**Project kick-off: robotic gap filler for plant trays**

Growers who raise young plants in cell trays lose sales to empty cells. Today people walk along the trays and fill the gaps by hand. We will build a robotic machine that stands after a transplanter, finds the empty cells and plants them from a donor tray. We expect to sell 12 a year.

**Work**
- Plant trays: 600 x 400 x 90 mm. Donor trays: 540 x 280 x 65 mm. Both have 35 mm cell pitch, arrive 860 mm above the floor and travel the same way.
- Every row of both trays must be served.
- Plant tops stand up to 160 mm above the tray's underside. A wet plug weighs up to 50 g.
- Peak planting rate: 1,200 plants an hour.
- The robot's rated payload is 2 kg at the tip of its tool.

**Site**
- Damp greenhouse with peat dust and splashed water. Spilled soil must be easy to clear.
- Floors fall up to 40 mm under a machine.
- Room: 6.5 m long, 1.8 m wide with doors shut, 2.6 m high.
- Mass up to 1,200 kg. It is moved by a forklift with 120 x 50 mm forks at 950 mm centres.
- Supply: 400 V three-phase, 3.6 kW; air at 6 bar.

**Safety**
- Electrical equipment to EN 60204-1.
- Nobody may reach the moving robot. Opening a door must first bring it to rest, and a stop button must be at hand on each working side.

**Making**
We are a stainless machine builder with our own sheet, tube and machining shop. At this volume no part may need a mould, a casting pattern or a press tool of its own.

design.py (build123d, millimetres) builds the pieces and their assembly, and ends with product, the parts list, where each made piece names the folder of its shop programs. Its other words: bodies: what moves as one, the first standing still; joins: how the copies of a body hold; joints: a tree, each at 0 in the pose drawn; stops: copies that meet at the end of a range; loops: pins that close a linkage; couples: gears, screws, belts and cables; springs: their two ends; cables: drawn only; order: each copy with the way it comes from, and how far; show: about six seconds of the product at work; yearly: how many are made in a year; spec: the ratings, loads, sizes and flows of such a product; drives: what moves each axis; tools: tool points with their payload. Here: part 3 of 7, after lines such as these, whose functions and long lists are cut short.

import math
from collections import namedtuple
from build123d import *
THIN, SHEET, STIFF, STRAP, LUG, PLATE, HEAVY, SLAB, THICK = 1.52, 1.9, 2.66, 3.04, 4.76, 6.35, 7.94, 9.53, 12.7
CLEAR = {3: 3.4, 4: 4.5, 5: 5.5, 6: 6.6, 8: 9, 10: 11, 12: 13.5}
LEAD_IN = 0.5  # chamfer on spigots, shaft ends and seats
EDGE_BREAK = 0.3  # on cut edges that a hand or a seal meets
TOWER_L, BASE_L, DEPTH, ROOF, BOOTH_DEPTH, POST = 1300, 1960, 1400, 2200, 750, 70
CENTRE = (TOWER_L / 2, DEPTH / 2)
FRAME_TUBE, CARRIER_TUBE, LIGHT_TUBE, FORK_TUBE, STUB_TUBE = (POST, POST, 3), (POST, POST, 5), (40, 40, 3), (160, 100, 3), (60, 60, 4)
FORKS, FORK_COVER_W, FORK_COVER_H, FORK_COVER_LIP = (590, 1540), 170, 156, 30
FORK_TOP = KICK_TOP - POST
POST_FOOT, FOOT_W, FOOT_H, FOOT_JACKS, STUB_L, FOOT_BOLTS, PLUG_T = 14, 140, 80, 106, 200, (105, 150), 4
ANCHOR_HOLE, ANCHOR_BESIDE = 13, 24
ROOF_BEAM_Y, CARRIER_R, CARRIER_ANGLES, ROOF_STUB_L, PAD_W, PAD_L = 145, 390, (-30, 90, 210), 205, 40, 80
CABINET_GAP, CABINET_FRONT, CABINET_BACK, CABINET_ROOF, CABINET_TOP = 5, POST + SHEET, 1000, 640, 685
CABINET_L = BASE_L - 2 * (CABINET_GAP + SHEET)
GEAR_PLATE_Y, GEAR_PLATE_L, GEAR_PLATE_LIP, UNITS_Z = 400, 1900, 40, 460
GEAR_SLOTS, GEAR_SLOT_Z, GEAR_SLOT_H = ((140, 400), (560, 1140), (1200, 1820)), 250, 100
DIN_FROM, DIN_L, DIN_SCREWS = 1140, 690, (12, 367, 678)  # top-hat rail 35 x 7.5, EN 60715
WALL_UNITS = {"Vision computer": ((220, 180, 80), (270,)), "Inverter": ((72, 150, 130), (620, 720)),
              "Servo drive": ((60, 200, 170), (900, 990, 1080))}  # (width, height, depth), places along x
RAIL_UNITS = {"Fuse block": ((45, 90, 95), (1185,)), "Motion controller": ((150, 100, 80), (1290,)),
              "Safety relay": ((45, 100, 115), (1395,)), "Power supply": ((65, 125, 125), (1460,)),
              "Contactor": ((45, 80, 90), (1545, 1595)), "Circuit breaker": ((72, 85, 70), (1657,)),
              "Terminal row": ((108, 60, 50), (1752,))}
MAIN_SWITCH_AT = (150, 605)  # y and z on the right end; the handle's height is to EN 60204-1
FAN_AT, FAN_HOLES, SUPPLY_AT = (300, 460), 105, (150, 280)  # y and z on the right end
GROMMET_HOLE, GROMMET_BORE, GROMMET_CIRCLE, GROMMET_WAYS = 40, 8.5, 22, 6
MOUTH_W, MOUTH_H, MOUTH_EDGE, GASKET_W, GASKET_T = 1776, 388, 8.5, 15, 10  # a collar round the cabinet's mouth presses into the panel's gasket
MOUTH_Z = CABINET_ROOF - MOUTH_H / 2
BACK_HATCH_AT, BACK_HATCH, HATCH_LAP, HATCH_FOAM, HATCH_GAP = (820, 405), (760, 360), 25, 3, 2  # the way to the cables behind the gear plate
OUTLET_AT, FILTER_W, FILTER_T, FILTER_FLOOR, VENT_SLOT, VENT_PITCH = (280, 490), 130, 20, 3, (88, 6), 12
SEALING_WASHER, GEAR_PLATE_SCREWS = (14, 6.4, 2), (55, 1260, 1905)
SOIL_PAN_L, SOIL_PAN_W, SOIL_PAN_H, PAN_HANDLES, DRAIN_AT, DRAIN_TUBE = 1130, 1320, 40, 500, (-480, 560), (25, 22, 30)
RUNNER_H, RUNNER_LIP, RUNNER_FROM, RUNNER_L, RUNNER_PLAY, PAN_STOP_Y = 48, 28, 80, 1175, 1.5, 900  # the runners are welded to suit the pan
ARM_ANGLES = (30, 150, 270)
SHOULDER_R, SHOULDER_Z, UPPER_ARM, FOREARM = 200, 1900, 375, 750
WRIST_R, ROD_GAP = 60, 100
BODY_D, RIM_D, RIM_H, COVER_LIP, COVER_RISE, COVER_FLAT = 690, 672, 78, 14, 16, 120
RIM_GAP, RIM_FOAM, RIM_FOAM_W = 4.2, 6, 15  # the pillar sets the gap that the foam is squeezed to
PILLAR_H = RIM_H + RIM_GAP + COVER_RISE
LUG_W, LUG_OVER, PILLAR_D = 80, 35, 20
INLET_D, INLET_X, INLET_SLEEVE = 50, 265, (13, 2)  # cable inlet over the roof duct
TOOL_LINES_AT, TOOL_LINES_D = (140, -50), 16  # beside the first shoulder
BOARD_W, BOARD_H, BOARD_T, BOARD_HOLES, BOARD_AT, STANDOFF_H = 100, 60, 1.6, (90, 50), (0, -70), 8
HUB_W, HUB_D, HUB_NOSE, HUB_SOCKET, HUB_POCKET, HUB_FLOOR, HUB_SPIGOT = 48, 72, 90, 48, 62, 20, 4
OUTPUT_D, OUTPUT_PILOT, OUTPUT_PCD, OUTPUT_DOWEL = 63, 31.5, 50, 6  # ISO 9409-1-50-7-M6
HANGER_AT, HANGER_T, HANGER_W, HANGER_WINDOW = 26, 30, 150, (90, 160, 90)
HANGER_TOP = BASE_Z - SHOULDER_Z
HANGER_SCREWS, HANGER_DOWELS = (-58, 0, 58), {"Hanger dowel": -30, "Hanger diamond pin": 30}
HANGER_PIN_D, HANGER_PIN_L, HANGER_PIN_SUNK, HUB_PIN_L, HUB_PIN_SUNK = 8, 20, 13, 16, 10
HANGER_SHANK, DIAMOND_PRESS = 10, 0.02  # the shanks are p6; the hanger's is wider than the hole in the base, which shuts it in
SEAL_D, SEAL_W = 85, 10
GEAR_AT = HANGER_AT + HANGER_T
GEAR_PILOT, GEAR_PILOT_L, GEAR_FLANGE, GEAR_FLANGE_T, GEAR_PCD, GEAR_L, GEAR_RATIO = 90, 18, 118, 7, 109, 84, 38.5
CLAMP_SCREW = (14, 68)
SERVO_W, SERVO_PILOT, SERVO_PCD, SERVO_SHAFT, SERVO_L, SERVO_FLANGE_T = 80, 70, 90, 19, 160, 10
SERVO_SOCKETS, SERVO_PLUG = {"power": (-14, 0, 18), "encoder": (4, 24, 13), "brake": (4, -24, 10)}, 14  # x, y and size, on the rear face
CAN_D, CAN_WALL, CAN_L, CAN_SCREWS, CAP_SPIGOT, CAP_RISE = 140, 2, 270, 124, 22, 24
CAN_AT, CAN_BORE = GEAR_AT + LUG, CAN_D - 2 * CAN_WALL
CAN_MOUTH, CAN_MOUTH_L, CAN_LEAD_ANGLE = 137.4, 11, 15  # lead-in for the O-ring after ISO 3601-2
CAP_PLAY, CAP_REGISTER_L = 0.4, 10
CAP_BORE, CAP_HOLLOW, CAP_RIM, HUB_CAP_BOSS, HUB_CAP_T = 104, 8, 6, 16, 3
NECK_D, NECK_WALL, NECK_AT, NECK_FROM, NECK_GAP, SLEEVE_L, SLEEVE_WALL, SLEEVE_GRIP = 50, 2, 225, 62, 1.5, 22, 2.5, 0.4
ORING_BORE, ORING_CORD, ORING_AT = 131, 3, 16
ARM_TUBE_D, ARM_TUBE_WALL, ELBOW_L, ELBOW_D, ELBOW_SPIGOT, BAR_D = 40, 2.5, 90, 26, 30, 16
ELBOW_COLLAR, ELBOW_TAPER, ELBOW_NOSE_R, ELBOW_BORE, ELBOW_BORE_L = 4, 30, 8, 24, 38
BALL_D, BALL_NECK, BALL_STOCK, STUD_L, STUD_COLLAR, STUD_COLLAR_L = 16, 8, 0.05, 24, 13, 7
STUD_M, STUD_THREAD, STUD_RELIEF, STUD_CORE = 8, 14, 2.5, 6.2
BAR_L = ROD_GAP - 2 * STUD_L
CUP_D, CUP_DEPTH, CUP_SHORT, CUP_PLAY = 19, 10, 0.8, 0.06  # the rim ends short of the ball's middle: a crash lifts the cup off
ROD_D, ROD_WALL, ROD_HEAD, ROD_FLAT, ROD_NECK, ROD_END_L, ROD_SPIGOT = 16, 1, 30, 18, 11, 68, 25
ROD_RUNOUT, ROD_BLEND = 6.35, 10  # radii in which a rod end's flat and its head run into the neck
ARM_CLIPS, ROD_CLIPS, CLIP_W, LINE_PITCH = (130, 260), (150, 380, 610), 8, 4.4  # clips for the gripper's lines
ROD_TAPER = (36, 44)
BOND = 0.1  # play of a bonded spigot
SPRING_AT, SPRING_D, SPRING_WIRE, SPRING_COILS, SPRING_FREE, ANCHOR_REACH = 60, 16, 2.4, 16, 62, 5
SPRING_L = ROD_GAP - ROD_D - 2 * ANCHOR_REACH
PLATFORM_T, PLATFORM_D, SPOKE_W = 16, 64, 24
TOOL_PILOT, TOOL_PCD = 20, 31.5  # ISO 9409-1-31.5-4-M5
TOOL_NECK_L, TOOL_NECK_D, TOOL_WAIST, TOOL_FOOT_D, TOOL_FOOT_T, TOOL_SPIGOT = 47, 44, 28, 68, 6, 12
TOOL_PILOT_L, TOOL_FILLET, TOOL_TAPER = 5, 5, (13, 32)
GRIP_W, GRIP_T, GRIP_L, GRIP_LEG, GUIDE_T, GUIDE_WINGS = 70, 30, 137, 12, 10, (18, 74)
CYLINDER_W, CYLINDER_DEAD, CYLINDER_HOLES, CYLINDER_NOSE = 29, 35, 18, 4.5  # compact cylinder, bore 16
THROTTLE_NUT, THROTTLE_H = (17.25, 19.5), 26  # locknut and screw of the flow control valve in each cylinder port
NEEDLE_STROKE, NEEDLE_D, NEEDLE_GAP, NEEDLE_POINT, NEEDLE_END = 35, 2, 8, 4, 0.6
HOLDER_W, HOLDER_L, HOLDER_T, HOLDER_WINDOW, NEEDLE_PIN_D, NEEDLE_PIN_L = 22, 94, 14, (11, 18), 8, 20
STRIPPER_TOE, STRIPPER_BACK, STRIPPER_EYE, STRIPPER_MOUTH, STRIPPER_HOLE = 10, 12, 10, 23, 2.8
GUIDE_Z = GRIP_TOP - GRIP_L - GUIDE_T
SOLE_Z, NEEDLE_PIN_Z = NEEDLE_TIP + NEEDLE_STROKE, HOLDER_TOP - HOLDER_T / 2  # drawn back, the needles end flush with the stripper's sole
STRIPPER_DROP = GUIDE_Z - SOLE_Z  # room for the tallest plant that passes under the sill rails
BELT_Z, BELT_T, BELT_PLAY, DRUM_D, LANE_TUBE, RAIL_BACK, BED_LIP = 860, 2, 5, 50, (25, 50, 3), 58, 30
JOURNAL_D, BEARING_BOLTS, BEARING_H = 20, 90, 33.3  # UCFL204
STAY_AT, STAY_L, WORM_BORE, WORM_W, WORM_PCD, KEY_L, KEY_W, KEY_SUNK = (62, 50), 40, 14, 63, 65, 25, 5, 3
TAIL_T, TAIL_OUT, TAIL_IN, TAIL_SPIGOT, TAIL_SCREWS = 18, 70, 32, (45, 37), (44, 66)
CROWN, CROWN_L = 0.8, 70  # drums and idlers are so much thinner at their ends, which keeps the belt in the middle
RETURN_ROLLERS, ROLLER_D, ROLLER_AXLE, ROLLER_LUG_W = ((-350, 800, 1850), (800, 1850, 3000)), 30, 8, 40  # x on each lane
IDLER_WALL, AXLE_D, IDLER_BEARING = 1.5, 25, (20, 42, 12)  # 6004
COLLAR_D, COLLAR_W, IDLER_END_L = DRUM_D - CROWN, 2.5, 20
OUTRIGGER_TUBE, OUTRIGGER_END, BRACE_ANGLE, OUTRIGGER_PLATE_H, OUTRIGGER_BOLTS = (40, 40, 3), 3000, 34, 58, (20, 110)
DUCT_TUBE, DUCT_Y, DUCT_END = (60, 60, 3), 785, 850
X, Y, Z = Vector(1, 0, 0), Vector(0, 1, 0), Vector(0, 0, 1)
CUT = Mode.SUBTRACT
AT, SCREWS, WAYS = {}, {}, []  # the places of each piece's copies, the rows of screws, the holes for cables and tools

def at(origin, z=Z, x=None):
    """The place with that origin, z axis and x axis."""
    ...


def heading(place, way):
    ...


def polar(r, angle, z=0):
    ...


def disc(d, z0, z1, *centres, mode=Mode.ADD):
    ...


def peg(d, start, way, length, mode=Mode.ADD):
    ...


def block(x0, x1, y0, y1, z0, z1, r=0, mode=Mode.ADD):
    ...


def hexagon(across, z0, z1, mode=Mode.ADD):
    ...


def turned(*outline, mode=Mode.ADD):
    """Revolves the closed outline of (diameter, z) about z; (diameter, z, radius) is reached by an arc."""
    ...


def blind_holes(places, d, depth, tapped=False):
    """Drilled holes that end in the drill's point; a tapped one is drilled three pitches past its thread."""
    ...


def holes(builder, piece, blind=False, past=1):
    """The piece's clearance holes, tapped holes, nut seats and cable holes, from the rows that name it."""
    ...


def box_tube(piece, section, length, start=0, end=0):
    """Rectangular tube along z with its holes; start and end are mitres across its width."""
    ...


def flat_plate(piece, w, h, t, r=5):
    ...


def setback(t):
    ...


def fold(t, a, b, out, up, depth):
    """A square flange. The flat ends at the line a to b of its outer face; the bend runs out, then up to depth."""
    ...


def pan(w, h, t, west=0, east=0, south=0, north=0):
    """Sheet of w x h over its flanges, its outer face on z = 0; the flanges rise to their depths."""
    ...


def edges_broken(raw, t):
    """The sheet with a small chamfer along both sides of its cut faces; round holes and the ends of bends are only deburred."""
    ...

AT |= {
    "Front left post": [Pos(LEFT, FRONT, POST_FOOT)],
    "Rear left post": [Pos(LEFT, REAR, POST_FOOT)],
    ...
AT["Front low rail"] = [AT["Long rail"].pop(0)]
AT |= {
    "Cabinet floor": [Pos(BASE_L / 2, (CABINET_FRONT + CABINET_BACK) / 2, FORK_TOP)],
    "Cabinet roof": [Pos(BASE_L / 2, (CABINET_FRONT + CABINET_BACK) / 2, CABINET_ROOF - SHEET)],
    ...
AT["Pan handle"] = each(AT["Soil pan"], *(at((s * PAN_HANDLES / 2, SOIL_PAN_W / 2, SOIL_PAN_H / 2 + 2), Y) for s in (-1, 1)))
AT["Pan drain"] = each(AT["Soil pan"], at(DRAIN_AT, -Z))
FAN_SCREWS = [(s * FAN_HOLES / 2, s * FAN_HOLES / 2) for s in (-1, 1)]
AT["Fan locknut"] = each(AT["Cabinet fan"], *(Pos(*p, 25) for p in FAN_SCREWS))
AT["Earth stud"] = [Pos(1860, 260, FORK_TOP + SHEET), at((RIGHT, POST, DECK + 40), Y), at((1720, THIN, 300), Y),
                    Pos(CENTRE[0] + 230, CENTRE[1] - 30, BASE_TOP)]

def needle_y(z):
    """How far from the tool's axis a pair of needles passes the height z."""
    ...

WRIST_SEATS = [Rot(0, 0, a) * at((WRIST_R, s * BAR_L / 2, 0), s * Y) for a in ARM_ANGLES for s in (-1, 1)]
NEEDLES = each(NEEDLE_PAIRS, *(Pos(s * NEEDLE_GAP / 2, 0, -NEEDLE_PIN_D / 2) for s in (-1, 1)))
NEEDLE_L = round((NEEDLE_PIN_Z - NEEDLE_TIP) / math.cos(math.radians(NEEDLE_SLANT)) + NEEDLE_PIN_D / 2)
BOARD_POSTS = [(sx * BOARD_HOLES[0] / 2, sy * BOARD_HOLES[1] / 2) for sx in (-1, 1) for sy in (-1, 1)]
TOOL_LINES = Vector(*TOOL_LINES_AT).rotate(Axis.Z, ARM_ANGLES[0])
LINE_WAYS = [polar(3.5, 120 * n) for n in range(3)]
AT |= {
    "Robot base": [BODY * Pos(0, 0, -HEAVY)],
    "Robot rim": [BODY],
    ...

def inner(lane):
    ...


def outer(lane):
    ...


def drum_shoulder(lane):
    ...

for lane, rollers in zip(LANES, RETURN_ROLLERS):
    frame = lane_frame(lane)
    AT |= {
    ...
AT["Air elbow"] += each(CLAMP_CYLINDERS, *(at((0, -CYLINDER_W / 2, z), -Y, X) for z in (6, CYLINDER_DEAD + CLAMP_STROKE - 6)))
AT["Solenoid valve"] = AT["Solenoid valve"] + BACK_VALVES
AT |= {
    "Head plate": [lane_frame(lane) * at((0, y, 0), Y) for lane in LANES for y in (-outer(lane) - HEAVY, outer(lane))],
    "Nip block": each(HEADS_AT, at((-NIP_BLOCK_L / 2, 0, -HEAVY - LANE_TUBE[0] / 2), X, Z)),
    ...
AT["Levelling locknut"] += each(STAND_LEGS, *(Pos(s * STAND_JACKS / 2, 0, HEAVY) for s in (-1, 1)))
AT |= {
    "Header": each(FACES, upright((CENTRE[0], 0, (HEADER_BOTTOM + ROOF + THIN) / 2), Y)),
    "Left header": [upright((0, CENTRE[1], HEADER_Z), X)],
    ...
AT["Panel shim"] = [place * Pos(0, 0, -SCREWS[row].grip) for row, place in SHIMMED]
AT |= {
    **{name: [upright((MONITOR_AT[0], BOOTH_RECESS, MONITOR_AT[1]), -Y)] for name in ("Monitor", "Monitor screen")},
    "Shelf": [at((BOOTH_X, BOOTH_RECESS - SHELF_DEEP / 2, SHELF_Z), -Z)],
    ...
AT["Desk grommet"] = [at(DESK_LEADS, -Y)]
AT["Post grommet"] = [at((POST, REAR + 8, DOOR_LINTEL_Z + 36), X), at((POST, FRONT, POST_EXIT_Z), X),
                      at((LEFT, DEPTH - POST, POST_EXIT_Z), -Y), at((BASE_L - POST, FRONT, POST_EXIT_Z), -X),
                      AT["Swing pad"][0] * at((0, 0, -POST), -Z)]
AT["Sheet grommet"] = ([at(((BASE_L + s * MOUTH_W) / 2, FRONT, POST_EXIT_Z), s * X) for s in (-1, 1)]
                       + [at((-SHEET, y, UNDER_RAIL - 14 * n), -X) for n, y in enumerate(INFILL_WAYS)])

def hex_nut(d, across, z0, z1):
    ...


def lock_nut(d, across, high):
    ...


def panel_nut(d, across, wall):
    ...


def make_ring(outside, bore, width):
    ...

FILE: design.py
def sole_plate(piece, w, h, jacks):
    """A foot with two jack screws, and a hole for a floor anchor beside each."""
    with BuildPart() as plate:
        add(flat_plate(piece, w, h, HEAVY, 10))
        disc(ANCHOR_HOLE, 0, HEAVY, *((s * jacks / 2, s * ANCHOR_BESIDE) for s in (-1, 1)), mode=CUT)
    return plate.part


def make_foot_plate():
    return sole_plate("Foot plate", FOOT_W, FOOT_H, FOOT_JACKS)


def make_carrier_pad():
    return flat_plate("Carrier pad", PAD_W, PAD_L, THICK)


def make_fork_cover():
    with BuildPart() as cover:
        pan(FORK_COVER_W, FORK_COVER_H, STRAP, west=FORK_COVER_LIP, east=FORK_COVER_LIP)
        holes(cover, "Fork cover")
    return cover.part


def make_foot_locknut():
    return hex_nut(10, 16, 0, 8.4)


def make_levelling_locknut():
    return hex_nut(10, 16, 0, 5)


def tube_plug(section):
    half, wall = section[0] / 2, section[2]
    with BuildPart() as plug:
        block(-half, half, -half, half, 0, PLUG_T, 2 * wall)
        chamfer(plug.edges().group_by(Axis.Z)[-1], 1.5)
        block(wall - half, half - wall, wall - half, half - wall, -15, 0, wall)
        block(wall + 2 - half, half - wall - 2, wall + 2 - half, half - wall - 2, -15, 0, mode=CUT)
    return plug.part


def make_post_plug():
    return tube_plug(FRAME_TUBE)


# ---------------------------------------------------------------- Switch cabinet
def vent_slots(place, depth):
    with BuildSketch(Plane(place)) as slots, GridLocations(0, VENT_PITCH, 1, 8):
        SlotOverall(*VENT_SLOT)
    extrude(slots.sketch, amount=depth, mode=CUT)


def gasket(piece, w, h, wide, t):
    """A frame of foam strip round an opening of w x h."""
    with BuildPart() as seal:
        with BuildSketch():
            Rectangle(w + 2 * wide, h + 2 * wide)
            Rectangle(w, h, mode=CUT)
        extrude(amount=t)
        holes(seal, piece)
    return seal.part


def make_cabinet_floor():
    to_floor = AT["Cabinet floor"][0].inverse()
    with BuildPart() as floor:
        pan(CABINET_L, CABINET_BACK - CABINET_FRONT, SHEET, north=CABINET_ROOF - SHEET - FORK_TOP)
        vent_slots(to_floor * AT["Air filter"][1], -SHEET)
        with BuildSketch(Plane(to_floor * AT["Hatch gasket"][0])):
            RectangleRounded(*BACK_HATCH, 10)
        extrude(amount=-SHEET, mode=CUT)
        holes(floor, "Cabinet floor")
    return floor.part


def raw_cabinet_front():
    """It stands above the roof, so that water runs off at the back only."""
    half, w, h = BASE_L / 2 - CABINET_GAP, MOUTH_W / 2 - SHEET, MOUTH_H / 2 - SHEET
    with BuildPart() as front:
        block(-half, half, FORK_TOP - MOUTH_Z, CABINET_TOP - MOUTH_Z, 0, SHEET)
        block(-w, w, -h, h, 0, SHEET, 2, mode=CUT)
        holes(front, "Cabinet front")
    return front.part


def make_cabinet_front():
    return edges_broken(raw_cabinet_front(), SHEET)


def make_collar_rail():
    with BuildPart() as strip:
        block(-MOUTH_W / 2, MOUTH_W / 2, 0, POST - MOUTH_EDGE, 0, SHEET)
    return strip.part


def make_collar_stile():
    with BuildPart() as strip:
        block(0, POST - MOUTH_EDGE, SHEET - MOUTH_H / 2, MOUTH_H / 2 - SHEET, 0, SHEET)
        holes(strip, "Collar stile")
    return strip.part


def make_cabinet_gasket():
    return gasket("Cabinet gasket", MOUTH_W - SHEET - GASKET_W, MOUTH_H - SHEET - GASKET_W, GASKET_W, GASKET_T)


def make_hatch_gasket():
    return gasket("Hatch gasket", *BACK_HATCH, HATCH_LAP, HATCH_FOAM)


def raw_cabinet_hatch():
    return flat_plate("Cabinet hatch", *(size + 2 * HATCH_LAP for size in BACK_HATCH), THIN)


def make_cabinet_hatch():
    return edges_broken(raw_cabinet_hatch(), THIN)


def make_air_filter():
    half = FILTER_W / 2
    with BuildPart() as grille:  # without the mat behind its louvres
        block(-half, half, -half, half, 0, FILTER_T, 6)
        chamfer(grille.edges().group_by(Axis.Z)[-1], 3)
        vent_slots(Location(), FILTER_T)
        disc(9, FILTER_FLOOR, FILTER_T, *((-x, y) for x, y in FAN_SCREWS), mode=CUT)
        holes(grille, "Air filter")
    return grille.part


def make_sealing_washer():
    return make_ring(*SEALING_WASHER)


def make_cabinet_roof():
    riser = (AT["Cabinet roof"][0].inverse() * AT["Riser duct"][0]).position
    half = DUCT_TUBE[0] / 2 - 4
    with BuildPart() as roof:
        pan(CABINET_L, CABINET_BACK - CABINET_FRONT, SHEET)
        block(riser.X - half, riser.X + half, riser.Y - half, riser.Y + half, 0, SHEET, 5, mode=CUT)
        holes(roof, "Cabinet roof")
    return roof.part


def raw_cabinet_left_end():
    with BuildPart() as end:
        block(CABINET_FRONT, CABINET_BACK + 4, FORK_TOP, CABINET_TOP, 0, SHEET)
    return end.part


def make_cabinet_left_end():
    return edges_broken(raw_cabinet_left_end(), SHEET)


def raw_cabinet_right_end():
    with BuildPart() as end:
        add(raw_cabinet_left_end())
        disc(12, 0, SHEET, MAIN_SWITCH_AT, mode=CUT)
        disc(25.5, 0, SHEET, SUPPLY_AT, mode=CUT)
        vent_slots(Pos(*FAN_AT), SHEET)
        holes(end, "Cabinet right end")
    return end.part


def make_cabinet_right_end():
    return edges_broken(raw_cabinet_right_end(), SHEET)


def make_gear_plate():
    high, low = CABINET_ROOF - FORK_TOP - 2 * SHEET, GEAR_SLOT_Z - (FORK_TOP + CABINET_ROOF) / 2
    with BuildPart() as plate:
        pan(GEAR_PLATE_L, high, STIFF, south=GEAR_PLATE_LIP, north=GEAR_PLATE_LIP)
        for a, b in GEAR_SLOTS:
            block(BASE_L / 2 - a, BASE_L / 2 - b, low - GEAR_SLOT_H / 2, low + GEAR_SLOT_H / 2, 0, STIFF, 15, mode=CUT)
        holes(plate, "Gear plate")
    return plate.part


def make_soil_pan():
    with BuildPart() as tray:  # its four corners are welded tight; the beads that close them aren't drawn
        pan(SOIL_PAN_L, SOIL_PAN_W, THIN, *[SOIL_PAN_H] * 4)
        disc(DRAIN_TUBE[1], 0, THIN, DRAIN_AT, mode=CUT)
        holes(tray, "Soil pan")
    return tray.part


def make_pan_drain():
    return make_ring(*DRAIN_TUBE)


def make_pan_runner():
    """Its upper flange holds the pan down when it is drawn out."""
    return panel("Pan runner", RUNNER_H, RUNNER_L, STRAP, west=RUNNER_LIP, east=RUNNER_LIP)


def make_pan_handle():
    return bow_handle("Pan handle")


def make_top_hat_rail():
    with BuildPart() as rail:
        block(0, DIN_L, -13.5, 13.5, 0, 7.5)
        block(0, DIN_L, -17.5, 17.5, 6.5, 7.5)
        block(0, DIN_L, -12.5, 12.5, 1, 7.5, mode=CUT)
        holes(rail, "Top hat rail")
    return rail.part


def wall_unit(piece):
    """A unit with a finned heat sink, two mounting lugs, a display and a row of sockets."""
    w, h, deep = WALL_UNITS[piece][0]
    with BuildPart() as case:
        block(-w / 2, w / 2, -h / 2, h / 2, 0, deep)
        block(-15, 15, -h / 2 - 20, h / 2 + 20, 0, 3, 4)
        with Locations((0, 0, 17)), GridLocations(w / 5, 0, 5, 1):
            Box(w / 8, h, 22, mode=CUT)
        block(-18, 18, h / 2 - 36, h / 2 - 16, deep - 1, deep, mode=CUT)
        with Locations((0, -15, deep)), GridLocations(0, 24, 1, 4):
            Box(16, 14, 20, mode=CUT)
        holes(case, piece)
    return case.part


def rail_unit(piece):
    """A unit that clips on the top-hat rail, with terminals along its upper and lower shoulders."""
    w, h, deep = RAIL_UNITS[piece][0]
    with BuildPart() as case:
        block(-w / 2, w / 2, -h / 2, h / 2, 4.5, 0.8 * deep)
        block(-w / 2, w / 2, -0.3 * h, 0.3 * h, 4.5, deep)
        block(-w / 2, w / 2, -17.5, 17.5, 6.5, 7.5, mode=CUT)
        block(-w / 2, w / 2, -16, 16, 4.5, 7.5, mode=CUT)
        with Locations((0, 0, 0.8 * deep)), GridLocations(15, 0.8 * h, int(w // 15), 2):
            Box(7, 7, 8, mode=CUT)
    return case.part


def make_vision_computer():
    return wall_unit("Vision computer")


def make_inverter():
    return wall_unit("Inverter")


def make_servo_drive():
    return wall_unit("Servo drive")


def make_fuse_block():
    return rail_unit("Fuse block")


def make_motion_controller():
    return rail_unit("Motion controller")


def make_safety_relay():
    return rail_unit("Safety relay")


def make_power_supply():
    return rail_unit("Power supply")


def make_contactor():
    return rail_unit("Contactor")


def make_circuit_breaker():
    return rail_unit("Circuit breaker")


def make_terminal_row():
    return rail_unit("Terminal row")


def make_main_switch():
    with BuildPart() as switch:
        block(-29, 29, -29, 29, -SHEET - 48, -SHEET, 3)
        holes(switch, "Main switch")
    return switch.part


def make_main_switch_handle():
    with BuildPart() as handle:
        block(-32, 32, -32, 32, 0, 6, 5)
        disc(8, -SHEET, 0)
        disc(38, 6, 14)
        block(-6, 6, -22, 22, 14, 32, 3)
        holes(handle, "Main switch handle")
    return handle.part


def make_cabinet_fan():
    with BuildPart() as fan:
        block(-60, 60, -60, 60, 0, 25, 6)
        disc(116, 0, 25, mode=CUT)
        disc(42, 1, 25)
        with Locations((0, 0, 24)), PolarLocations(39, 4):
            Box(40, 4, 2)
        with Locations((0, 0, 11)), PolarLocations(36, 7), Locations(Rot(40, 0, 0)):
            Box(38, 24, 1.2)
        holes(fan, "Cabinet fan")
    return fan.part


def make_fan_locknut():
    return lock_nut(4, 7, 3.2)


def make_supply_gland():
    with BuildPart() as gland:
        turned((0, -10), (25, -10), (25, 0), (29, 0), (29, 22), (20, 30), (0, 30))
        hexagon(33, 0, 6)
        disc(12.5, -10, 30, mode=CUT)
    return gland.part


def make_gland_nut():
    return panel_nut(25, 32, SHEET)


def rubber_grommet(hole, bore, wall, *centres):
    with BuildPart() as grommet:
        lip = hole + 5
        turned((0, 3), (lip, 3), (lip, 0), (hole, 0), (hole, -wall), (1.1 * hole, -wall), (hole - 1, -wall - 3), (0, -wall - 3))
        disc(bore, -wall - 3, 3, *centres, mode=CUT)
    return grommet.part


def make_grommet():
    # a membrane closes each way and seals round its cable; the ways are drawn open
    return rubber_grommet(GROMMET_HOLE, GROMMET_BORE, SHEET,
                          *(polar(GROMMET_CIRCLE / 2, 360 * n / GROMMET_WAYS) for n in range(GROMMET_WAYS)))


def make_earth_stud():
    with BuildPart() as stud:
        disc(6, 0, 16)
        disc(14, 0, 4)  # weld flange, the lugs' contact face
        disc(12, 4, 7.3)  # cable lugs
        disc(11, 7.3, 8)  # toothed washer
        hexagon(10, 8, 13)
    return stud.part


def make_air_service_unit():
    with BuildPart() as service:
        block(-62, 62, -22, 52, 0, 3, 4)
        block(-62, 62, -22, 22, 3, 50, 4)
        peg(38, (-36, -22, 27), -Y, 85)  # filter bowl
        peg(30, (-22, 22, 30), Y, 45)  # regulator knob
        disc(40, 50, 68, (-30, 0))  # gauge
        peg(12, (-62, 0, 27), -X, 26)  # plug for the air hose's quick coupling
        block(8, 36, 22, 62, 14, 44, 3)  # coil of the dump valve
        holes(service, "Air service unit")
    return service.part

# ---------------------------------------------------------------- Delta robot: body and drives
def raw_robot_base():
    to_base = AT["Robot base"][0].inverse()
    with BuildPart() as base:
        with BuildSketch() as plan:
            Circle(BODY_D / 2)
            with PolarLocations(CARRIER_R + LUG_OVER - LUG_W, 3, CARRIER_ANGLES[0]):
                RectangleRounded(2 * LUG_W, LUG_W, 20)
            fillet([v for v in plan.vertices() if abs(math.hypot(v.X, v.Y) - BODY_D / 2) < 0.01 and abs(v.Y) > 1], 20)
        extrude(amount=HEAVY)
        disc(INLET_D, 0, HEAVY, (INLET_X, DUCT_Y - CENTRE[1]), mode=CUT)
        disc(TOOL_LINES_D, 0, HEAVY, TOOL_LINES, mode=CUT)
        for piece, d in (("Motor housing neck", NECK_D - 2 * NECK_WALL), *((pin, HANGER_PIN_D) for pin in HANGER_DOWELS), ("Board standoff", 3)):
            disc(d, 0, HEAVY, *((to_base * place).position for place in AT[piece]), mode=CUT)
        holes(base, "Robot base")
    return base.part


def make_robot_base():
    return edges_broken(raw_robot_base(), HEAVY)


def make_robot_rim():
    return make_ring(RIM_D, RIM_D - 2 * STIFF, RIM_H)


def make_rim_seal():
    return make_ring(RIM_D + 2, RIM_D + 2 - 2 * RIM_FOAM_W, RIM_FOAM)


def make_line_grommet():
    return rubber_grommet(TOOL_LINES_D, 4.2, HEAVY, *LINE_WAYS)


def sleeve_grommet(hole, length, wall):
    outside = hole + 2 * SLEEVE_GRIP
    bore = outside - 2 * wall
    with BuildPart() as sleeve:
        turned((bore, 3), (outside + 8, 3), (outside + 8, 0), (outside, 0), (outside, 2 - length), (outside - 2, -length), (bore, -length))
    return sleeve.part


def make_neck_sleeve():
    """Seals the gap between a motor housing's neck and the base, and keeps the cables off their edges."""
    return sleeve_grommet(NECK_D - 2 * NECK_WALL, SLEEVE_L, SLEEVE_WALL)


def cover_profile():
    """The cover's inside as (diameter, z): a flat crown, a shallow cone, the seat on the rim, and the lip."""
    return [(CLEAR[8], 0), (COVER_FLAT, 0), (RIM_D - 30, COVER_RISE), (RIM_D + 2, COVER_RISE), (RIM_D + 6, COVER_RISE + 2),
            (RIM_D + 6, COVER_RISE + COVER_LIP)]


def make_robot_cover():
    with BuildPart() as cover:
        with BuildSketch(Plane.XZ):
            with BuildLine():
                inside = Polyline([(d / 2, z) for d, z in cover_profile()])
                offset(inside, THIN, side=Side.RIGHT)
            make_face()
        revolve(axis=Axis.Z)
    return cover.part


def make_cover_pillar():
    with BuildPart() as pillar:
        disc(PILLAR_D, 0, PILLAR_H)
        chamfer(pillar.edges().filter_by(GeomType.CIRCLE), LEAD_IN)
        holes(pillar, "Cover pillar", blind=True)
    return pillar.part


def make_junction_board():
    with BuildPart() as board:
        block(-BOARD_W / 2, BOARD_W / 2, -BOARD_H / 2, BOARD_H / 2, 0, BOARD_T)
        disc(3.2, 0, BOARD_T, *BOARD_POSTS, mode=CUT)
    return board.part


def make_board_standoff():
    with BuildPart() as standoff:
        hexagon(5.5, 0, STANDOFF_H)
        disc(3, -6, 0)
        holes(standoff, "Board standoff")
    return standoff.part


def make_solenoid_valve():
    with BuildPart() as valve:
        block(-28, 28, -14, 14, 0, 18, 2)
        block(-62, -28, -11, 11, 0, 22, 3)  # coil
        for start, way in (((28, -6, 9), X), ((28, 6, 9), X), ((18, -14, 9), -Y)):  # push-in ports
            peg(10, start, way, 10)
        holes(valve, "Solenoid valve")
    return valve.part


def make_hanger():
    low, high, wide = HANGER_WINDOW
    with BuildPart() as hanger:
        with BuildSketch() as plan:
            with Locations((-HANGER_W / 2, 0)):
                Rectangle(HANGER_TOP + HANGER_W / 2, HANGER_W, align=(Align.MIN, Align.CENTER))
            fillet(plan.vertices().group_by(Axis.X)[0], 13)
            with Locations(((low + high) / 2, 0)):
                RectangleRounded(high - low, wide, 15, mode=CUT)
        extrude(amount=HANGER_T)
        step = HANGER_T - GEAR_PILOT_L - 1
        turned((0, 0), (SEAL_D + 2 * LEAD_IN, 0), (SEAL_D, LEAD_IN), (SEAL_D, step), (GEAR_PILOT, step), (GEAR_PILOT, HANGER_T - LEAD_IN),
               (GEAR_PILOT + 2 * LEAD_IN, HANGER_T), (0, HANGER_T), mode=CUT)
        for y, d in zip(HANGER_DOWELS.values(), (HANGER_PIN_D, HANGER_SHANK)):
            blind_holes([at((HANGER_TOP, y, HANGER_T / 2), X)], d, HANGER_PIN_SUNK + 1)
        holes(hanger, "Hanger", blind=True)
    return hanger.part


def make_shoulder_seal():
    with BuildPart() as seal:
        turned((OUTPUT_D + 2, 0), (SEAL_D, 0), (SEAL_D, SEAL_W), (SEAL_D - 4, SEAL_W), (SEAL_D - 4, 2), (OUTPUT_D + 6, 2),
               (OUTPUT_D + 6, 8), (OUTPUT_D, 8), (OUTPUT_D, 6))
    return seal.part


def make_gearbox_housing():
    with BuildPart() as housing:
        pilot = GEAR_PILOT - 0.03
        turned((0, -GEAR_PILOT_L), (pilot - 1, -GEAR_PILOT_L), (pilot, LEAD_IN - GEAR_PILOT_L), (pilot, 0), (GEAR_FLANGE, 0),
               (GEAR_FLANGE, GEAR_FLANGE_T), (95, GEAR_FLANGE_T), (95, 56), (0, 56))
        block(-SERVO_W / 2, SERVO_W / 2, -SERVO_W / 2, SERVO_W / 2, 56, GEAR_L, 8)  # motor adapter
        turned((0, -GEAR_PILOT_L), (64, -GEAR_PILOT_L), (64, -14), (82, -14), (82, 8), (76, 8), (76, 50), (42, 50), (42, GEAR_L - 4),
               (SERVO_PILOT, GEAR_L - 4), (SERVO_PILOT, GEAR_L), (0, GEAR_L), mode=CUT)
        peg(7.6, (CLAMP_SCREW[0], 0, CLAMP_SCREW[1]), Y, SERVO_W, mode=CUT)  # plugged way to the clamping screw
        holes(housing, "Gearbox housing")
    return housing.part


def make_gearbox_bearing():
    with BuildPart() as bearing:
        turned((OUTPUT_D + 0.06, -14), (82, -14), (82, 8), (OUTPUT_D + 0.06, 8))
    return bearing.part


def make_gearbox_output():
    face = HUB_W / 2 - GEAR_AT
    with BuildPart() as output:
        turned((0, face + 6), (OUTPUT_PILOT, face + 6), (OUTPUT_PILOT, face), (OUTPUT_D - 1.5, face), (OUTPUT_D, face + 2),
               (OUTPUT_D, 8.05), (74, 8.05), (74, 46), (12.1, 46), (12.1, 14), (0, 14))
        disc(OUTPUT_DOWEL, face, face + 7, (-OUTPUT_PCD / 2, 0), mode=CUT)
        holes(output, "Gearbox output")
    return output.part


def make_gearbox_input():
    with BuildPart() as sun:
        turned((0, 15), (12, 15), (12, 47), (38, 47), (38, 78), (SERVO_SHAFT, 78), (SERVO_SHAFT, 51), (0, 51))
        block(0, 20, -0.75, 0.75, 51, 78, mode=CUT)  # slit of the clamping hub
        peg(7.4, (CLAMP_SCREW[0], 5, CLAMP_SCREW[1]), Y, 20, mode=CUT)
        peg(CLEAR[4], (CLAMP_SCREW[0], 0, CLAMP_SCREW[1]), Y, 20, mode=CUT)
        holes(sun, "Gearbox input")
    return sun.part


def make_servo_case():
    half = SERVO_W / 2
    with BuildPart() as case:
        block(-half, half, -half, half, 0, SERVO_FLANGE_T, 8)
        with BuildSketch(Plane.XY.offset(SERVO_FLANGE_T)) as body:
            Rectangle(SERVO_W, SERVO_W)
            chamfer(body.vertices(), 25)
        extrude(amount=SERVO_L - SERVO_FLANGE_T)
        disc(SERVO_PILOT - 0.03, -3, 0)
        turned((0, -3), (22, -3), (22, 0), (42, 0), (42, 12), (72, 12), (72, 118), (42, 118), (42, 130), (60, 130),
               (60, SERVO_L - 3), (0, SERVO_L - 3), mode=CUT)
        for x, y, d in SERVO_SOCKETS.values():  # keyed sockets behind the housing's cap, drawn with their angled plugs on
            disc(d, SERVO_L, SERVO_L + SERVO_PLUG + d / 2, (x, y))
            peg(d - 2, (x, y, SERVO_L + SERVO_PLUG), X, SERVO_PLUG)
        holes(case, "Servo case")
    return case.part


def make_servo_stator():
    with BuildPart() as stator:
        turned((46, 16), (68, 16), (68, 24), (72, 24), (72, 78), (68, 78), (68, 86), (46, 86), (46, 78), (43, 78), (43, 24), (46, 24))
    return stator.part


def make_servo_rotor():
    with BuildPart() as rotor:
        turned((0, -32), (SERVO_SHAFT - 1, -32), (SERVO_SHAFT, -31.5), (SERVO_SHAFT, -3), (20, -3), (20, 12.05), (26, 12.05), (26, 24),
               (42, 24), (42, 78), (24, 78), (24, 117.95), (20, 117.95), (20, 130), (8, 130), (8, 148), (0, 148))
    return rotor.part


def make_servo_brake():
    with BuildPart() as brake:
        turned((24.2, 92), (66, 92), (66, 98), (72, 98), (72, 117), (30, 117), (30, 98), (24.2, 98))
    return brake.part


def make_servo_encoder():
    with BuildPart() as encoder:
        turned((8.2, 134), (60, 134), (60, 137), (46, 137), (46, 154), (8.2, 154))
    return encoder.part


def make_motor_housing_flange():
    with BuildPart() as flange:
        with BuildSketch():
            RectangleRounded(HANGER_W, HANGER_W, 13)
            Circle(GEAR_FLANGE / 2 + 6, mode=CUT)
        extrude(amount=LUG)
        holes(flange, "Motor housing flange")
    return flange.part


def make_motor_housing():
    """The greased O-ring passes the screw holes free in the wide mouth; a cone then squeezes it into the bore."""
    cone_top = CAN_L - CAN_MOUTH_L
    cone_foot = cone_top - (CAN_MOUTH - CAN_BORE) / 2 / math.tan(math.radians(CAN_LEAD_ANGLE))
    with BuildPart() as can:
        turned((CAN_BORE, 0), (CAN_D, 0), (CAN_D, CAN_L), (CAN_MOUTH + 2 * EDGE_BREAK, CAN_L), (CAN_MOUTH, CAN_L - 1),
               (CAN_MOUTH, cone_top), (CAN_BORE, cone_foot))
        peg(NECK_D, (0, 0, NECK_AT - CAN_AT), X, CAN_D, mode=CUT)
        holes(can, "Motor housing")
    return can.part


def make_motor_housing_neck():
    return make_ring(NECK_D, NECK_D - 2 * NECK_WALL, HANGER_TOP - NECK_FROM - NECK_GAP)


def make_motor_housing_cap():
    spigot, register, groove = CAN_BORE - CAP_PLAY, CAN_MOUTH - CAP_PLAY, (-ORING_AT - 2, -ORING_AT + 2)
    crown = ((CAN_D / 2)**2 + (CAP_RISE - CAP_RIM)**2) / (2 * (CAP_RISE - CAP_RIM))
    with BuildPart() as cap:
        turned((0, CAP_HOLLOW), (CAP_BORE, CAP_HOLLOW), (CAP_BORE, -CAP_SPIGOT), (spigot - 2, -CAP_SPIGOT), (spigot, 1 - CAP_SPIGOT),
               (spigot, groove[0]), (ORING_BORE, groove[0]), (ORING_BORE, groove[1]), (spigot, groove[1]), (spigot, -CAN_MOUTH_L),
               (register, -CAP_REGISTER_L), (register, 0), (CAN_D, 0), (CAN_D, CAP_RIM), (0, CAP_RISE, -crown))
        holes(cap, "Motor housing cap", blind=True)  # blind, so that they don't pass the O-ring by
    return cap.part


def make_cap_seal():
    with BuildPart() as seal:
        Torus((ORING_BORE + ORING_CORD) / 2, ORING_CORD / 2)
    return seal.part


# ---------------------------------------------------------------- Delta robot: arms, rods and platform
def make_arm_hub():
    half, pilot = HUB_W / 2, OUTPUT_PILOT - 0.04
    with BuildPart() as hub:
        with BuildSketch(Plane.XY.offset(-half)) as plan:
            Circle(HUB_D / 2)
            Rectangle(HUB_NOSE, HUB_W, align=(Align.MIN, Align.CENTER))
            fillet([v for v in plan.vertices() if 0 < v.X < HUB_D / 2], 60)
        extrude(amount=HUB_W)
        turned((0, half), (pilot, half), (pilot, half + HUB_SPIGOT - LEAD_IN),
               (pilot - 2 * LEAD_IN, half + HUB_SPIGOT), (0, half + HUB_SPIGOT))
        turned((0, -half), (HUB_POCKET + 2 * LEAD_IN, -half), (HUB_POCKET, LEAD_IN - half),
               (HUB_POCKET, half - HUB_FLOOR), (0, half - HUB_FLOOR), mode=CUT)
        peg(ARM_TUBE_D + BOND, (HUB_SOCKET, 0, 0), X, HUB_NOSE, mode=CUT)
        chamfer(hub.faces().sort_by(Axis.X)[-1].inner_wires()[0].edges(), LEAD_IN)
        blind_holes([at((-OUTPUT_PCD / 2, 0, half))], OUTPUT_DOWEL, 11)
        holes(hub, "Arm hub", blind=True)
    return hub.part


def make_hub_cap():
    spigot, floor, rim = HUB_POCKET - 0.4, HUB_FLOOR - HUB_W, HUB_D - 4
    with BuildPart() as cap:
        turned((0, floor), (HUB_CAP_BOSS, floor), (HUB_CAP_BOSS, -HUB_CAP_T), (spigot - 1, -HUB_CAP_T), (spigot, 1 - HUB_CAP_T),
               (spigot, 0), (rim, 0), (rim, HUB_CAP_T / 2), (rim - HUB_CAP_T, HUB_CAP_T), (0, HUB_CAP_T))
        holes(cap, "Hub cap")
    return cap.part


def make_arm_tube():
    return make_ring(ARM_TUBE_D, ARM_TUBE_D - 2 * ARM_TUBE_WALL, UPPER_ARM - ELBOW_L - HUB_SOCKET)


def turned_elbow():
    spigot, back, tip = ARM_TUBE_D - 2 * ARM_TUBE_WALL - 2 * BOND, -ELBOW_L - ELBOW_SPIGOT, ELBOW_D / 2
    with BuildPart() as elbow:
        turned((0, back), (spigot - 2, back), (spigot, back + 1), (spigot, -ELBOW_L), (ARM_TUBE_D, -ELBOW_L),
               (ARM_TUBE_D, ELBOW_COLLAR - ELBOW_L), (ELBOW_D, ELBOW_TAPER - ELBOW_L), (ELBOW_D, tip - ELBOW_NOSE_R),
               (ELBOW_D - 2 * ELBOW_NOSE_R, tip, -ELBOW_NOSE_R), (0, tip))
    return elbow.part


def make_elbow():
    with BuildPart() as elbow:
        add(turned_elbow())
        blind_holes([at((0, 0, -ELBOW_L - ELBOW_SPIGOT), -Z)], ELBOW_BORE, ELBOW_BORE_L)
        peg(BAR_D, (-ELBOW_D, 0, 0), X, 2 * ELBOW_D, mode=CUT)
        holes(elbow, "Elbow")
    return elbow.part


def make_elbow_bar():
    with BuildPart() as bar:
        disc(BAR_D - BOND / 2, -BAR_L / 2, BAR_L / 2)
        chamfer(bar.edges().filter_by(GeomType.CIRCLE), LEAD_IN)
        blind_holes([at((0, 0, s * BAR_L / 2), s * Z) for s in (-1, 1)], STUD_M, STUD_THREAD + STUD_RELIEF, tapped=True)
    return bar.part


def ball_stud(*ball):
    end = -STUD_L - STUD_THREAD
    with BuildPart() as stud:
        turned((0, end), (STUD_CORE, end), (STUD_M, end + 0.9), (STUD_M, -STUD_L - STUD_RELIEF), (STUD_CORE, -STUD_L - STUD_RELIEF),
               (STUD_CORE, -STUD_L), (STUD_COLLAR, -STUD_L), (STUD_COLLAR, STUD_COLLAR_L - STUD_L),
               (BALL_NECK, STUD_COLLAR_L + 3 - STUD_L), *ball)
        peg(3, (-STUD_COLLAR, 0, STUD_COLLAR_L / 2 - STUD_L), X, 2 * STUD_COLLAR, mode=CUT)  # for a pin spanner
    return stud.part


def turned_ball_stud():
    """Before grinding: the ball has its stock, and runs into the neck at 45 degrees."""
    r = BALL_D / 2 + BALL_STOCK
    side = r / math.sqrt(2)
    return ball_stud((BALL_NECK, BALL_NECK / 2 - 2 * side), (2 * side, -side), (0, r, -r))


def make_ball_stud():
    """The ball is round right up to the neck, so that a rod swings 51 degrees to each side."""
    return ball_stud((BALL_NECK, -math.sqrt(BALL_D**2 - BALL_NECK**2) / 2), (0, BALL_D / 2, -BALL_D / 2))


def make_rod_tube():
    return make_ring(ROD_D, ROD_D - 2 * ROD_WALL, FOREARM - 2 * ROD_END_L)


def turned_rod_end():
    side, spigot, end = ROD_HEAD / math.sqrt(8), ROD_D - 2 * ROD_WALL - 2 * BOND, ROD_END_L + ROD_SPIGOT
    root, lead = 2 * side - ROD_NECK / 2, ROD_BLEND * math.tan(math.radians(45 / 2))
    with BuildPart() as head:
        turned((0, -ROD_HEAD / 2), (2 * side, side, -ROD_HEAD / 2), (ROD_NECK + lead * math.sqrt(2), root - lead / math.sqrt(2)),
               (ROD_NECK, root + lead, ROD_BLEND), (ROD_NECK, ROD_TAPER[0]),
               (ROD_D, ROD_TAPER[1]), (ROD_D, ROD_END_L), (spigot, ROD_END_L), (spigot, end - 1), (spigot - 2, end), (0, end))
    return head.part


def make_rod_end():
    with BuildPart() as head:
        add(turned_rod_end())
        with BuildSketch(Plane.XZ), Locations((-CUP_SHORT, ROD_FLAT)):
            RectangleRounded(ROD_HEAD, 2 * ROD_HEAD, ROD_RUNOUT, align=(Align.MIN, Align.MAX))
        extrude(amount=ROD_HEAD, both=True, mode=CUT)
        peg(CUP_D, (0, 0, 0), -X, CUP_DEPTH, mode=CUT)
        peg(4, (-ROD_D, 0, SPRING_AT), X, 2 * ROD_D, mode=CUT)
    return head.part


def make_ball_cup():
    outside, seat_d = CUP_D + 0.06, BALL_D + CUP_PLAY
    with BuildPart() as cup:
        turned((0, -CUP_DEPTH), (outside - 1, -CUP_DEPTH), (outside, 1 - CUP_DEPTH), (outside, -CUP_SHORT), (0, -CUP_SHORT))
        Sphere(seat_d / 2, mode=CUT)
        disc(6, -CUP_DEPTH, 0, mode=CUT)  # dirt pocket
    return cup.part


def make_spring_anchor():
    with BuildPart() as anchor:
        disc(4, -10, 0)
        hexagon(6, 0, 1.8)
        block(-3, 3, -1, 1, 1.8, ANCHOR_REACH + 2.5)
        peg(3, (0, -2, ANCHOR_REACH - 1.5), Y, 4, mode=CUT)
    return anchor.part


def make_rod_spring():
    return make_ring(SPRING_D, SPRING_D - 2 * SPRING_WIRE, SPRING_L)


def line_clip(d):
    """Grips a tube, and carries three lines in an eye on its +x side."""
    with BuildPart() as clip:
        disc(d + 3, -CLIP_W / 2, CLIP_W / 2)
        block(0, d / 2 + 7.5, -2 * LINE_PITCH, 2 * LINE_PITCH, -CLIP_W / 2, CLIP_W / 2, 2)
        disc(d, -CLIP_W, CLIP_W, mode=CUT)
        block(0, d / 2 + 6, -1.6 * LINE_PITCH, 1.6 * LINE_PITCH, -CLIP_W, CLIP_W, 1, mode=CUT)
    return clip.part


def make_arm_clip():
    return line_clip(ARM_TUBE_D)


def make_rod_clip():
    return line_clip(ROD_D)


def make_platform():
    with BuildPart() as platform:
        with BuildSketch(Plane.XY.offset(-PLATFORM_T / 2)) as plan:
            Circle(PLATFORM_D / 2)
            with PolarLocations(WRIST_R / 2, 3, ARM_ANGLES[0]):
                Rectangle(WRIST_R, SPOKE_W)
            with PolarLocations(WRIST_R, 3, ARM_ANGLES[0]):
                Rectangle(PLATFORM_T, BAR_L)
            fillet([v for v in plan.vertices() if math.hypot(v.X, v.Y) < WRIST_R - 4 and abs(v.Y) > 0.01], 7)
        extrude(amount=PLATFORM_T)
        disc(TOOL_PILOT, -PLATFORM_T, PLATFORM_T, mode=CUT)
        disc(5, -PLATFORM_T, PLATFORM_T, (TOOL_PCD / 2, 0), mode=CUT)
        blind_holes(WRIST_SEATS, STUD_M, STUD_THREAD + STUD_RELIEF, tapped=True)
        holes(platform, "Platform")
    return platform.part


# ---------------------------------------------------------------- Needle gripper
def make_tool_neck():
    pilot, spigot, top = TOOL_PILOT - 0.04, TOOL_SPIGOT - 0.1, TOOL_NECK_L
    with BuildPart() as neck:
        turned((0, -TOOL_PILOT_L), (spigot - 1, -TOOL_PILOT_L), (spigot, LEAD_IN - TOOL_PILOT_L), (spigot, 0), (TOOL_FOOT_D, 0),
               (TOOL_FOOT_D, TOOL_FOOT_T), (TOOL_WAIST + 2 * TOOL_FILLET, TOOL_FOOT_T),
               (TOOL_WAIST, TOOL_FOOT_T + TOOL_FILLET, TOOL_FILLET), (TOOL_WAIST, TOOL_TAPER[0]), (TOOL_NECK_D, TOOL_TAPER[1]),
               (TOOL_NECK_D, top), (pilot, top), (pilot, top + TOOL_PILOT_L - LEAD_IN),
               (pilot - 1, top + TOOL_PILOT_L), (0, top + TOOL_PILOT_L))
        blind_holes([at((TOOL_PCD / 2, 0, top))], 5, 8)
        holes(neck, "Tool neck", blind=True)
    return neck.part


def make_gripper_frame():
    with BuildPart() as frame:
        with BuildSketch(Plane.XZ) as side:
            Rectangle(GRIP_W, GRIP_L, align=(Align.CENTER, Align.MAX))
            with Locations((0, -GRIP_LEG)):
                RectangleRounded(GRIP_W - 2 * GRIP_LEG, 2 * GRIP_L, 7, align=(Align.CENTER, Align.MAX), mode=CUT)
        extrude(amount=GRIP_T / 2, both=True)
        disc(TOOL_SPIGOT, -GRIP_LEG, 0, mode=CUT)
        disc(8, -GRIP_LEG / 2, 0, *((s * CYLINDER_HOLES / 2, s * CYLINDER_HOLES / 2) for s in (-1, 1)), mode=CUT)
        holes(frame, "Gripper frame", blind=True)
    return frame.part


def compact_cylinder(piece, stroke):
    """The rear face lies on z = 0, the rod leaves at +z and the M5 ports face -y."""
    half, length = CYLINDER_W / 2, CYLINDER_DEAD + stroke
    with BuildPart() as body:
        block(-half, half, -half, half, 0, length, 3)
        disc(16, 12, 22 + stroke, mode=CUT)
        disc(8.1, 22, length, mode=CUT)
        for z in (6, length - 6):
            peg(5, (0, -half, z), Y, 5, mode=CUT)
        for s in (-1, 1):  # sensor grooves
            block(s * half, s * (half - 4), -2.5, 2.5, 0, length, mode=CUT)
        holes(body, piece)
    return body.part


def compact_piston(piece, stroke, out):
    with BuildPart() as piston:
        disc(15.9, 12 + out, 22 + out)
        disc(8, 22 + out, CYLINDER_DEAD + CYLINDER_NOSE + stroke + out)
        holes(piston, piece)
    return piston.part


def make_needle_cylinder():
    return compact_cylinder("Needle cylinder", NEEDLE_STROKE)


def make_needle_piston():
    return compact_piston("Needle piston", NEEDLE_STROKE, NEEDLE_STROKE)


def make_needle_switch():
    with BuildPart() as switch:
        block(-CYLINDER_W / 2 - 5, 4 - CYLINDER_W / 2, -2.5, 2.5, 42, 68)
    return switch.part


def make_air_elbow():
    """An elbow with a throttle screw and its locknut; it brakes the air that leaves the cylinder."""
    with BuildPart() as elbow:
        disc(5, -4, 0)
        hexagon(8, 0, 4)
        disc(10.5, 4, THROTTLE_NUT[0])
        hexagon(7, *THROTTLE_NUT)
        disc(5, THROTTLE_NUT[1], THROTTLE_H)
        peg(10, (0, 0, 12), X, 18.5)
        peg(4, (18.5, 0, 12), -X, 19, mode=CUT)
        disc(2.5, -4, 12, mode=CUT)
    return elbow.part


def make_needle_holder():
    """The crossbar on the piston rod. The needle pins slide inward in its slots as it pushes them down."""
    near, far = needle_y(NEEDLE_PIN_Z), needle_y(NEEDLE_PIN_Z + NEEDLE_STROKE)
    wide, long = HOLDER_WINDOW
    with BuildPart() as holder:
        block(-HOLDER_W / 2, HOLDER_W / 2, -HOLDER_L / 2, HOLDER_L / 2, 0, HOLDER_T, 3)
        with BuildSketch(), GridLocations(0, near + far, 1, 2):
            RectangleRounded(wide, long, 3.5)
        extrude(amount=HOLDER_T, mode=CUT)
        with BuildSketch(Plane.YZ), Locations((0, HOLDER_T / 2)), GridLocations(near + far, 0, 2, 1):
            SlotCenterToCenter(far - near + 1, NEEDLE_PIN_D + 0.1)
        extrude(amount=HOLDER_W, both=True, mode=CUT)
        holes(holder, "Needle holder")
    return holder.part


def make_needle_pin():
    with BuildPart() as pin:
        disc(NEEDLE_PIN_D, -NEEDLE_PIN_L / 2, NEEDLE_PIN_L / 2)
        chamfer(pin.edges().filter_by(GeomType.CIRCLE), LEAD_IN)
        for s in (-1, 1):
            peg(NEEDLE_D + 0.1, (-NEEDLE_PIN_D, 0, s * NEEDLE_GAP / 2), X, 2 * NEEDLE_PIN_D, mode=CUT)
        holes(pin, "Needle pin", blind=True)
    return pin.part


def make_needle():
    with BuildPart() as needle:
        turned((0, 0), (NEEDLE_D, 0), (NEEDLE_D, NEEDLE_L - NEEDLE_POINT), (NEEDLE_END, NEEDLE_L), (0, NEEDLE_L))
    return needle.part


def make_needle_guide():
    with BuildPart() as guide:
        with BuildSketch() as plan:
            RectangleRounded(GRIP_W, GRIP_T, 2)
            RectangleRounded(*GUIDE_WINGS, 4)
            fillet(plan.vertices().sort_by_distance((0, 0, 0))[:4], 7)
        extrude(amount=GUIDE_T)
        for needle in NEEDLES:
            peg(NEEDLE_D + 0.2, needle.position - GUIDE_Z * Z, heading(needle, Z), NEEDLE_L, mode=CUT)
        disc(10, 0, GUIDE_T, mode=CUT)  # room for the holder's screw
        holes(guide, "Needle guide")
    return guide.part


def make_stripper():
    """Holds the plug down while the needles withdraw. Its sole fits between two rows, and its V mouth leads the stem to the eye."""
    half, bend, low = GRIP_T / 2, setback(SHEET), -STRIPPER_DROP
    heel = STRIPPER_BACK - bend
    with BuildPart() as stripper:
        with BuildSketch(Plane.XY.offset(low)) as sole:
            with Locations((heel, 0)):
                Rectangle(heel + STRIPPER_TOE, GRIP_T, align=(Align.MAX, Align.CENTER))
            Polygon((0, -STRIPPER_EYE / 2), (0, STRIPPER_EYE / 2), (-STRIPPER_TOE, STRIPPER_MOUTH / 2),
                    (-STRIPPER_TOE, -STRIPPER_MOUTH / 2), align=None, mode=CUT)
            Circle(STRIPPER_EYE / 2, mode=CUT)
            fillet(sole.vertices().group_by(Axis.X)[0], 2)
            with GridLocations(NEEDLE_GAP, 2 * needle_y(SOLE_Z + SHEET / 2), 2, 2):
                Circle(STRIPPER_HOLE / 2, mode=CUT)
        extrude(amount=SHEET)
        fold(SHEET, (heel, -half, low), (heel, half, low), X, Z, STRIPPER_DROP - bend)
        fold(SHEET, (STRIPPER_BACK - SHEET, -half, -bend), (STRIPPER_BACK - SHEET, half, -bend), Z, X, GRIP_W / 2 - STRIPPER_BACK + SHEET)
        holes(stripper, "Stripper")
    return stripper.part


# ---------------------------------------------------------------- Belt lanes
def side_rail(piece, lane):
    return box_tube(piece, LANE_TUBE, lane.span - TAIL_IN - RAIL_BACK)


def bed(lane):
    with BuildPart() as sheet:
        pan(lane.span / 2 - RAIL_BACK - 2, 2 * inner(lane), SHEET, south=BED_LIP, north=BED_LIP)
    return sheet.part


def crowned(half):
    return (DRUM_D - CROWN, -half), (DRUM_D, CROWN_L - half), (DRUM_D, half - CROWN_L), (DRUM_D - CROWN, half)


def drum(lane):
    half, journal, seat_d = inner(lane) - 2, JOURNAL_D - 0.02, WORM_BORE - 0.02
    start, shoulder = -outer(lane) - 43, drum_shoulder(lane)
    end = shoulder + WORM_W
    with BuildPart() as shaft:
        turned((0, start), (journal - 2, start), (journal, start + 1), (journal, -half), (DRUM_D - CROWN - 2, -half), *crowned(half - 1),
               (DRUM_D - CROWN - 2, half), (journal, half), (journal, shoulder - 1), (journal - 2, shoulder),
               (seat_d, shoulder), (seat_d, end - 1), (seat_d - 2, end), (0, end))
        with BuildSketch(Plane.YZ.offset(WORM_BORE / 2 - KEY_SUNK)):
            with Locations((0, shoulder + WORM_W / 2)):
                SlotOverall(KEY_L, KEY_W, rotation=90)
        extrude(amount=KEY_W, mode=CUT)
    return shaft.part


def idler(lane):
    half, bore = inner(lane) - 2 - COLLAR_W, DRUM_D - 2 * IDLER_WALL
    with BuildPart() as roller:
        turned((bore, -half), *crowned(half), (bore, half))
    return roller.part


def return_roller(lane):
    half = inner(lane) - 2
    with BuildPart() as roller:
        disc(ROLLER_D, -half, half)
        disc(ROLLER_AXLE + 0.1, -half, half, mode=CUT)
    return roller.part


def roller_axle(lane):
    with BuildPart() as shaft:
        disc(ROLLER_AXLE, -outer(lane) - 5, outer(lane) + 5)
        chamfer(shaft.edges().filter_by(GeomType.CIRCLE), LEAD_IN)
        for s in (-1, 1):  # spacer sleeves
            disc(ROLLER_AXLE + 3, s * (inner(lane) - 1.5), s * outer(lane))
    return shaft.part


def make_idler_end():
    seat_d, wide, spigot = IDLER_BEARING[1] - 0.02, IDLER_BEARING[2], DRUM_D - 2 * IDLER_WALL - 2 * BOND
    back = wide - IDLER_END_L
    with BuildPart() as end:
        turned((seat_d - 5, back), (spigot - 2, back), (spigot, back + 1), (spigot, wide - COLLAR_W), (COLLAR_D, wide - COLLAR_W),
               (COLLAR_D, wide), (seat_d + 2 * LEAD_IN, wide), (seat_d, wide - LEAD_IN), (seat_d, 0), (seat_d - 5, 0))
    return end.part


def outrigger_plate(lane):
    return flat_plate(f"{lane.name} outrigger plate", 2 * (outer(lane) + OUTRIGGER_TUBE[0] + 6), OUTRIGGER_PLATE_H, PLATE)


def axle(lane):
    half, shoulder = outer(lane) - LANE_TUBE[2], inner(lane) - 2 - IDLER_BEARING[2]
    seat_d = JOURNAL_D + 0.007  # k5
    end = [(AXLE_D, shoulder), (seat_d, shoulder), (seat_d, half - 1), (JOURNAL_D - 2, half), (0, half)]
    with BuildPart() as shaft:
        turned(*end, *((d, -z) for d, z in reversed(end)))
        for s in (-1, 1):
            peg(8, (-AXLE_D, 0, s * (half - TAIL_T / 2)), X, 2 * AXLE_D, mode=CUT)
    return shaft.part


def belt(lane):
    with BuildPart() as loop:
        with BuildSketch():
            SlotCenterToCenter(lane.span, DRUM_D + 2 * BELT_T)
            SlotCenterToCenter(lane.span, DRUM_D, mode=CUT)
        extrude(amount=lane.belt / 2, both=True)
    return loop.part


def flat_bar(piece, w, h, length):
    with BuildPart() as bar:
        block(-w / 2, w / 2, -h / 2, h / 2, 0, length)
        holes(bar, piece, past=6)
    return bar.part
